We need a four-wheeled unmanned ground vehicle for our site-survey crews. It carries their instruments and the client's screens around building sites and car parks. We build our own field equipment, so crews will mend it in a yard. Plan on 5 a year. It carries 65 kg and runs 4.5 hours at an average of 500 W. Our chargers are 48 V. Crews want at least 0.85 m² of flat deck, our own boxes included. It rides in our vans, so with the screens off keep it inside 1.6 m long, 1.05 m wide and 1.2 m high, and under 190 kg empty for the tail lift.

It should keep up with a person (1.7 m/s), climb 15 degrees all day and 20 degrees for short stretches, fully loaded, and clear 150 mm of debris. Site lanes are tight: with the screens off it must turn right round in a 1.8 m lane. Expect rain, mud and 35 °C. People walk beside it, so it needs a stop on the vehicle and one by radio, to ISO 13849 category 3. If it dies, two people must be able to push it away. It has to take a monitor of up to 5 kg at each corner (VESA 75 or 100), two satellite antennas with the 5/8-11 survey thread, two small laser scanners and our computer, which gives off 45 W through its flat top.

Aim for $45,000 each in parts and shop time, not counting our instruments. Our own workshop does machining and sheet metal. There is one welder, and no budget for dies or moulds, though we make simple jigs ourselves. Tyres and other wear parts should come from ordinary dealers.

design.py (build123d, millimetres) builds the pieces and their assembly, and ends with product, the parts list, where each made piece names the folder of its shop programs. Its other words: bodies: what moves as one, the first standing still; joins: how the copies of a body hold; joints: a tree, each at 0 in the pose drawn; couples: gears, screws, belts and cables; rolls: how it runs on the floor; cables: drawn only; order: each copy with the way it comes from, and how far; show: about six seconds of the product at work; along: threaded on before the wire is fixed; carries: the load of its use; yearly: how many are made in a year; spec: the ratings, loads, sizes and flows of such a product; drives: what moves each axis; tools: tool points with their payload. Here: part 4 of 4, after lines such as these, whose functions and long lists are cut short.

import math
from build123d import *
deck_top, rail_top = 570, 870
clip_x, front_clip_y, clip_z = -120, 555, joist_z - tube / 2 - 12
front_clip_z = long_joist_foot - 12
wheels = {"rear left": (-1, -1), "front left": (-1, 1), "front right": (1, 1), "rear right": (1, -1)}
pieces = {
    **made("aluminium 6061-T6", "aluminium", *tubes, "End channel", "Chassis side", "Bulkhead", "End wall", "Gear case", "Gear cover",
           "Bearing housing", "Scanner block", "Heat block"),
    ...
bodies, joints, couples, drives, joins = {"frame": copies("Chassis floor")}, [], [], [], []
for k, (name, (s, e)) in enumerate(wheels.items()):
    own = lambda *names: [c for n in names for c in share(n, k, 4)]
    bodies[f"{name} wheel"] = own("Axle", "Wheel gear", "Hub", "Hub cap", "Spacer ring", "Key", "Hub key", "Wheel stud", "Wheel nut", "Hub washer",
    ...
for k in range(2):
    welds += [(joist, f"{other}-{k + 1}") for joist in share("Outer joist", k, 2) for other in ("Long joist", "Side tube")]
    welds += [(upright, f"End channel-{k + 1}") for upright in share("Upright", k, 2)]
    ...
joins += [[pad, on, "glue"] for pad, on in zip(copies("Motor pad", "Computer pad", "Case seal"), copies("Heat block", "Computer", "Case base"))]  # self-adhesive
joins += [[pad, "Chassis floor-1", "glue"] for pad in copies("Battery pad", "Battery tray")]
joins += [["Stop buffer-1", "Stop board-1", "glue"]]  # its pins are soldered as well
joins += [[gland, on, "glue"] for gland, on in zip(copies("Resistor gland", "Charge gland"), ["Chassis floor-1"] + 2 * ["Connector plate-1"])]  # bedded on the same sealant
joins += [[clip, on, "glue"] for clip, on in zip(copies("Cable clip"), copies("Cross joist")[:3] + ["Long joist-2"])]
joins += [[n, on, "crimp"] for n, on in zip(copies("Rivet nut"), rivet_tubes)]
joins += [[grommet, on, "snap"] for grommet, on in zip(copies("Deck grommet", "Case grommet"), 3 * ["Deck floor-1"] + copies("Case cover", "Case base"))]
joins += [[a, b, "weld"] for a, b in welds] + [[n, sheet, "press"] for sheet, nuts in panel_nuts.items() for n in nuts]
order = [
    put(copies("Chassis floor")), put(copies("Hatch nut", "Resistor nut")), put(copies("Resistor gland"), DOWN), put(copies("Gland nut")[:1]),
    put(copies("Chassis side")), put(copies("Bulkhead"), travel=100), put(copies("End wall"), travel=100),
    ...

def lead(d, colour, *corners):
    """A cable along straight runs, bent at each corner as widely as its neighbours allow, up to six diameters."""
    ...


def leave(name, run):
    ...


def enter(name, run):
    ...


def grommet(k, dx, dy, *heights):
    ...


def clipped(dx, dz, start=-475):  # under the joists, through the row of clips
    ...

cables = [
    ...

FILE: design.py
    lead(5, "yellow", *leave("data plug", 44), (38, -460, 460), (18, -440, 457), (62, -413, 537), *clipped(3.5, 2.5, -280), *grommet(1, 1, 4, 527, 630),
         (-112, 430, 642), (-96, 462, 669), *enter("interface CAN", 39)),
    lead(4, "black", *leave("stop box", 60), (6, -620, 615), (55, -617, 575), (140, -617, 535), (150, -540, 500), *enter("stop plug", 47)),
    lead(5, "black", *leave("stop receiver", 53), (366, 545, 590), (392, 560, 560), (360, 560, 525), (260, front_clip_y, front_clip_z), (150, front_clip_y, front_clip_z),
         *enter("receiver plug", 70)),
    # on the deck
    lead(6, "black", *leave("junction computer", 32), *grommet(0, -5, 2, 574, 543), *clipped(-3.5, 1), *grommet(1, -7, -5, 526, 619), *enter("computer supply", 69)),
    lead(5, "black", *leave("junction switch", 87), (-170, -440, 574), *enter("switch supply", 35)),
    lead(5, "black", *leave("junction injector", 73), (-190, -480, 574), (-190, -195, 574), *enter("injector supply", 32)),
    lead(7, "black", *leave("radio plug", 24), (-160, -584, 770), (-186, -583, 655), (-216, -570, 576), (-222, -450, 574), (-192, -185, 576),
         *enter("injector radio", 23)),
    lead(3, "black", *leave("radio plug top", 18), (-206, -630, 939), *enter("radio", 27)),
    lead(4, "black", (-180, -583, 680), *enter("spare plug", 10)),
    lead(5, "black", (-162, -618, 838), (-148, -620, 805), (-142, -590, 750), (-118, -585, 660), (-90, -575, 625), *enter("junction radio", 38)),
    lead(4, "grey", *leave("injector data", 38), (-178, -215, 595), *enter("switch radio", 30)),
    lead(4, "grey", *leave("switch computer", 54), (-190, -100, 579), (-153, 192, 573), (-139, 317, 573), *grommet(1, -5, 3, 587, 639),
         *enter("computer switch", 55)),
    lead(4, "black", *leave("inertial data", 36), (-129, -119, 584), (-68, 192, 573), (-38, 283, 573), *grommet(1, 0, -2, 591, 626), (-137, 393, 615),
         *enter("computer inertial", 22)),
    lead(4, "black", *leave("left scanner", 16), (-395, 530, 562), (-393, 533, 523), (-296, 492, 490), *grommet(1, -1, 8, 527, 619),
         *enter("computer left scanner", 42)),
    lead(4, "black", *leave("right scanner", 29), (400, 535, 560), (396, 503, 518), (312, 482, 495), (40, 374, 529), *grommet(1, 4, -8, 528, 650),
         *enter("computer right scanner", 51)),
    lead(4, "grey", *leave("interface data", 34), (-106, 432, 690), (-106, 432, 645), *enter("computer interface", 21)),
    lead(4, "grey", *leave("positioner data", 28), (-110, 442, 692), (-110, 442, 643), *enter("computer positioner", 25)),
    # antenna leads
    lead(4, "black", *leave("rear antenna", 40), (92, -562, 850), (98, -560, 745), (124, -555, 650), *grommet(2, 0, 0, 600, 528), *clipped(1, -4.5, -495),
         *grommet(1, 7, 1, 525, 642), (-116, 440, 649), (-118, 440, 700), *enter("positioner rear", 38)),
    lead(4, "black", *leave("front antenna", 20), (-158, 540, 835), (-118, 548, 750), *enter("positioner front", 38)),
]

product = {
    "name": "Four-wheeled skid-steer ground vehicle",
    "yearly": 5,
    "pieces": pieces, "bodies": bodies, "joins": joins, "joints": joints, "couples": couples, "drives": drives,
    "rolls": {"along": [0, 1, 0], "wheels": [[f"{name} wheel", f"Tyre-{k + 1}"] for k, name in enumerate(wheels)]},
    "tools": [{"on": "Deck floor-1", "at": [0, 0, deck_top], "payload_kg": 65}],
    "carries": [{"on": ["Deck floor-1"], "newtons": 640}],
    "cables": cables,
    "order": order,
    "show": [{"move": {"roll": 1200}, "seconds": 2}, {"move": {"roll": -400}, "seconds": 2.5}, {"move": {"roll": 0}, "seconds": 1.5}],
    "spec": {"grams": 155000, "volts": 48, "watts": 500, "run_hours": 4.5,
             "mates": [["Monitor plate-1", "VESA 100"]],
             "loads": [{"joint": "rear left wheel", "newton_metres": 150}, {"on": "Deck floor-1", "newtons": 640, "way": [0, 0, -1], "at": [330, -320, deck_top]}]},
}
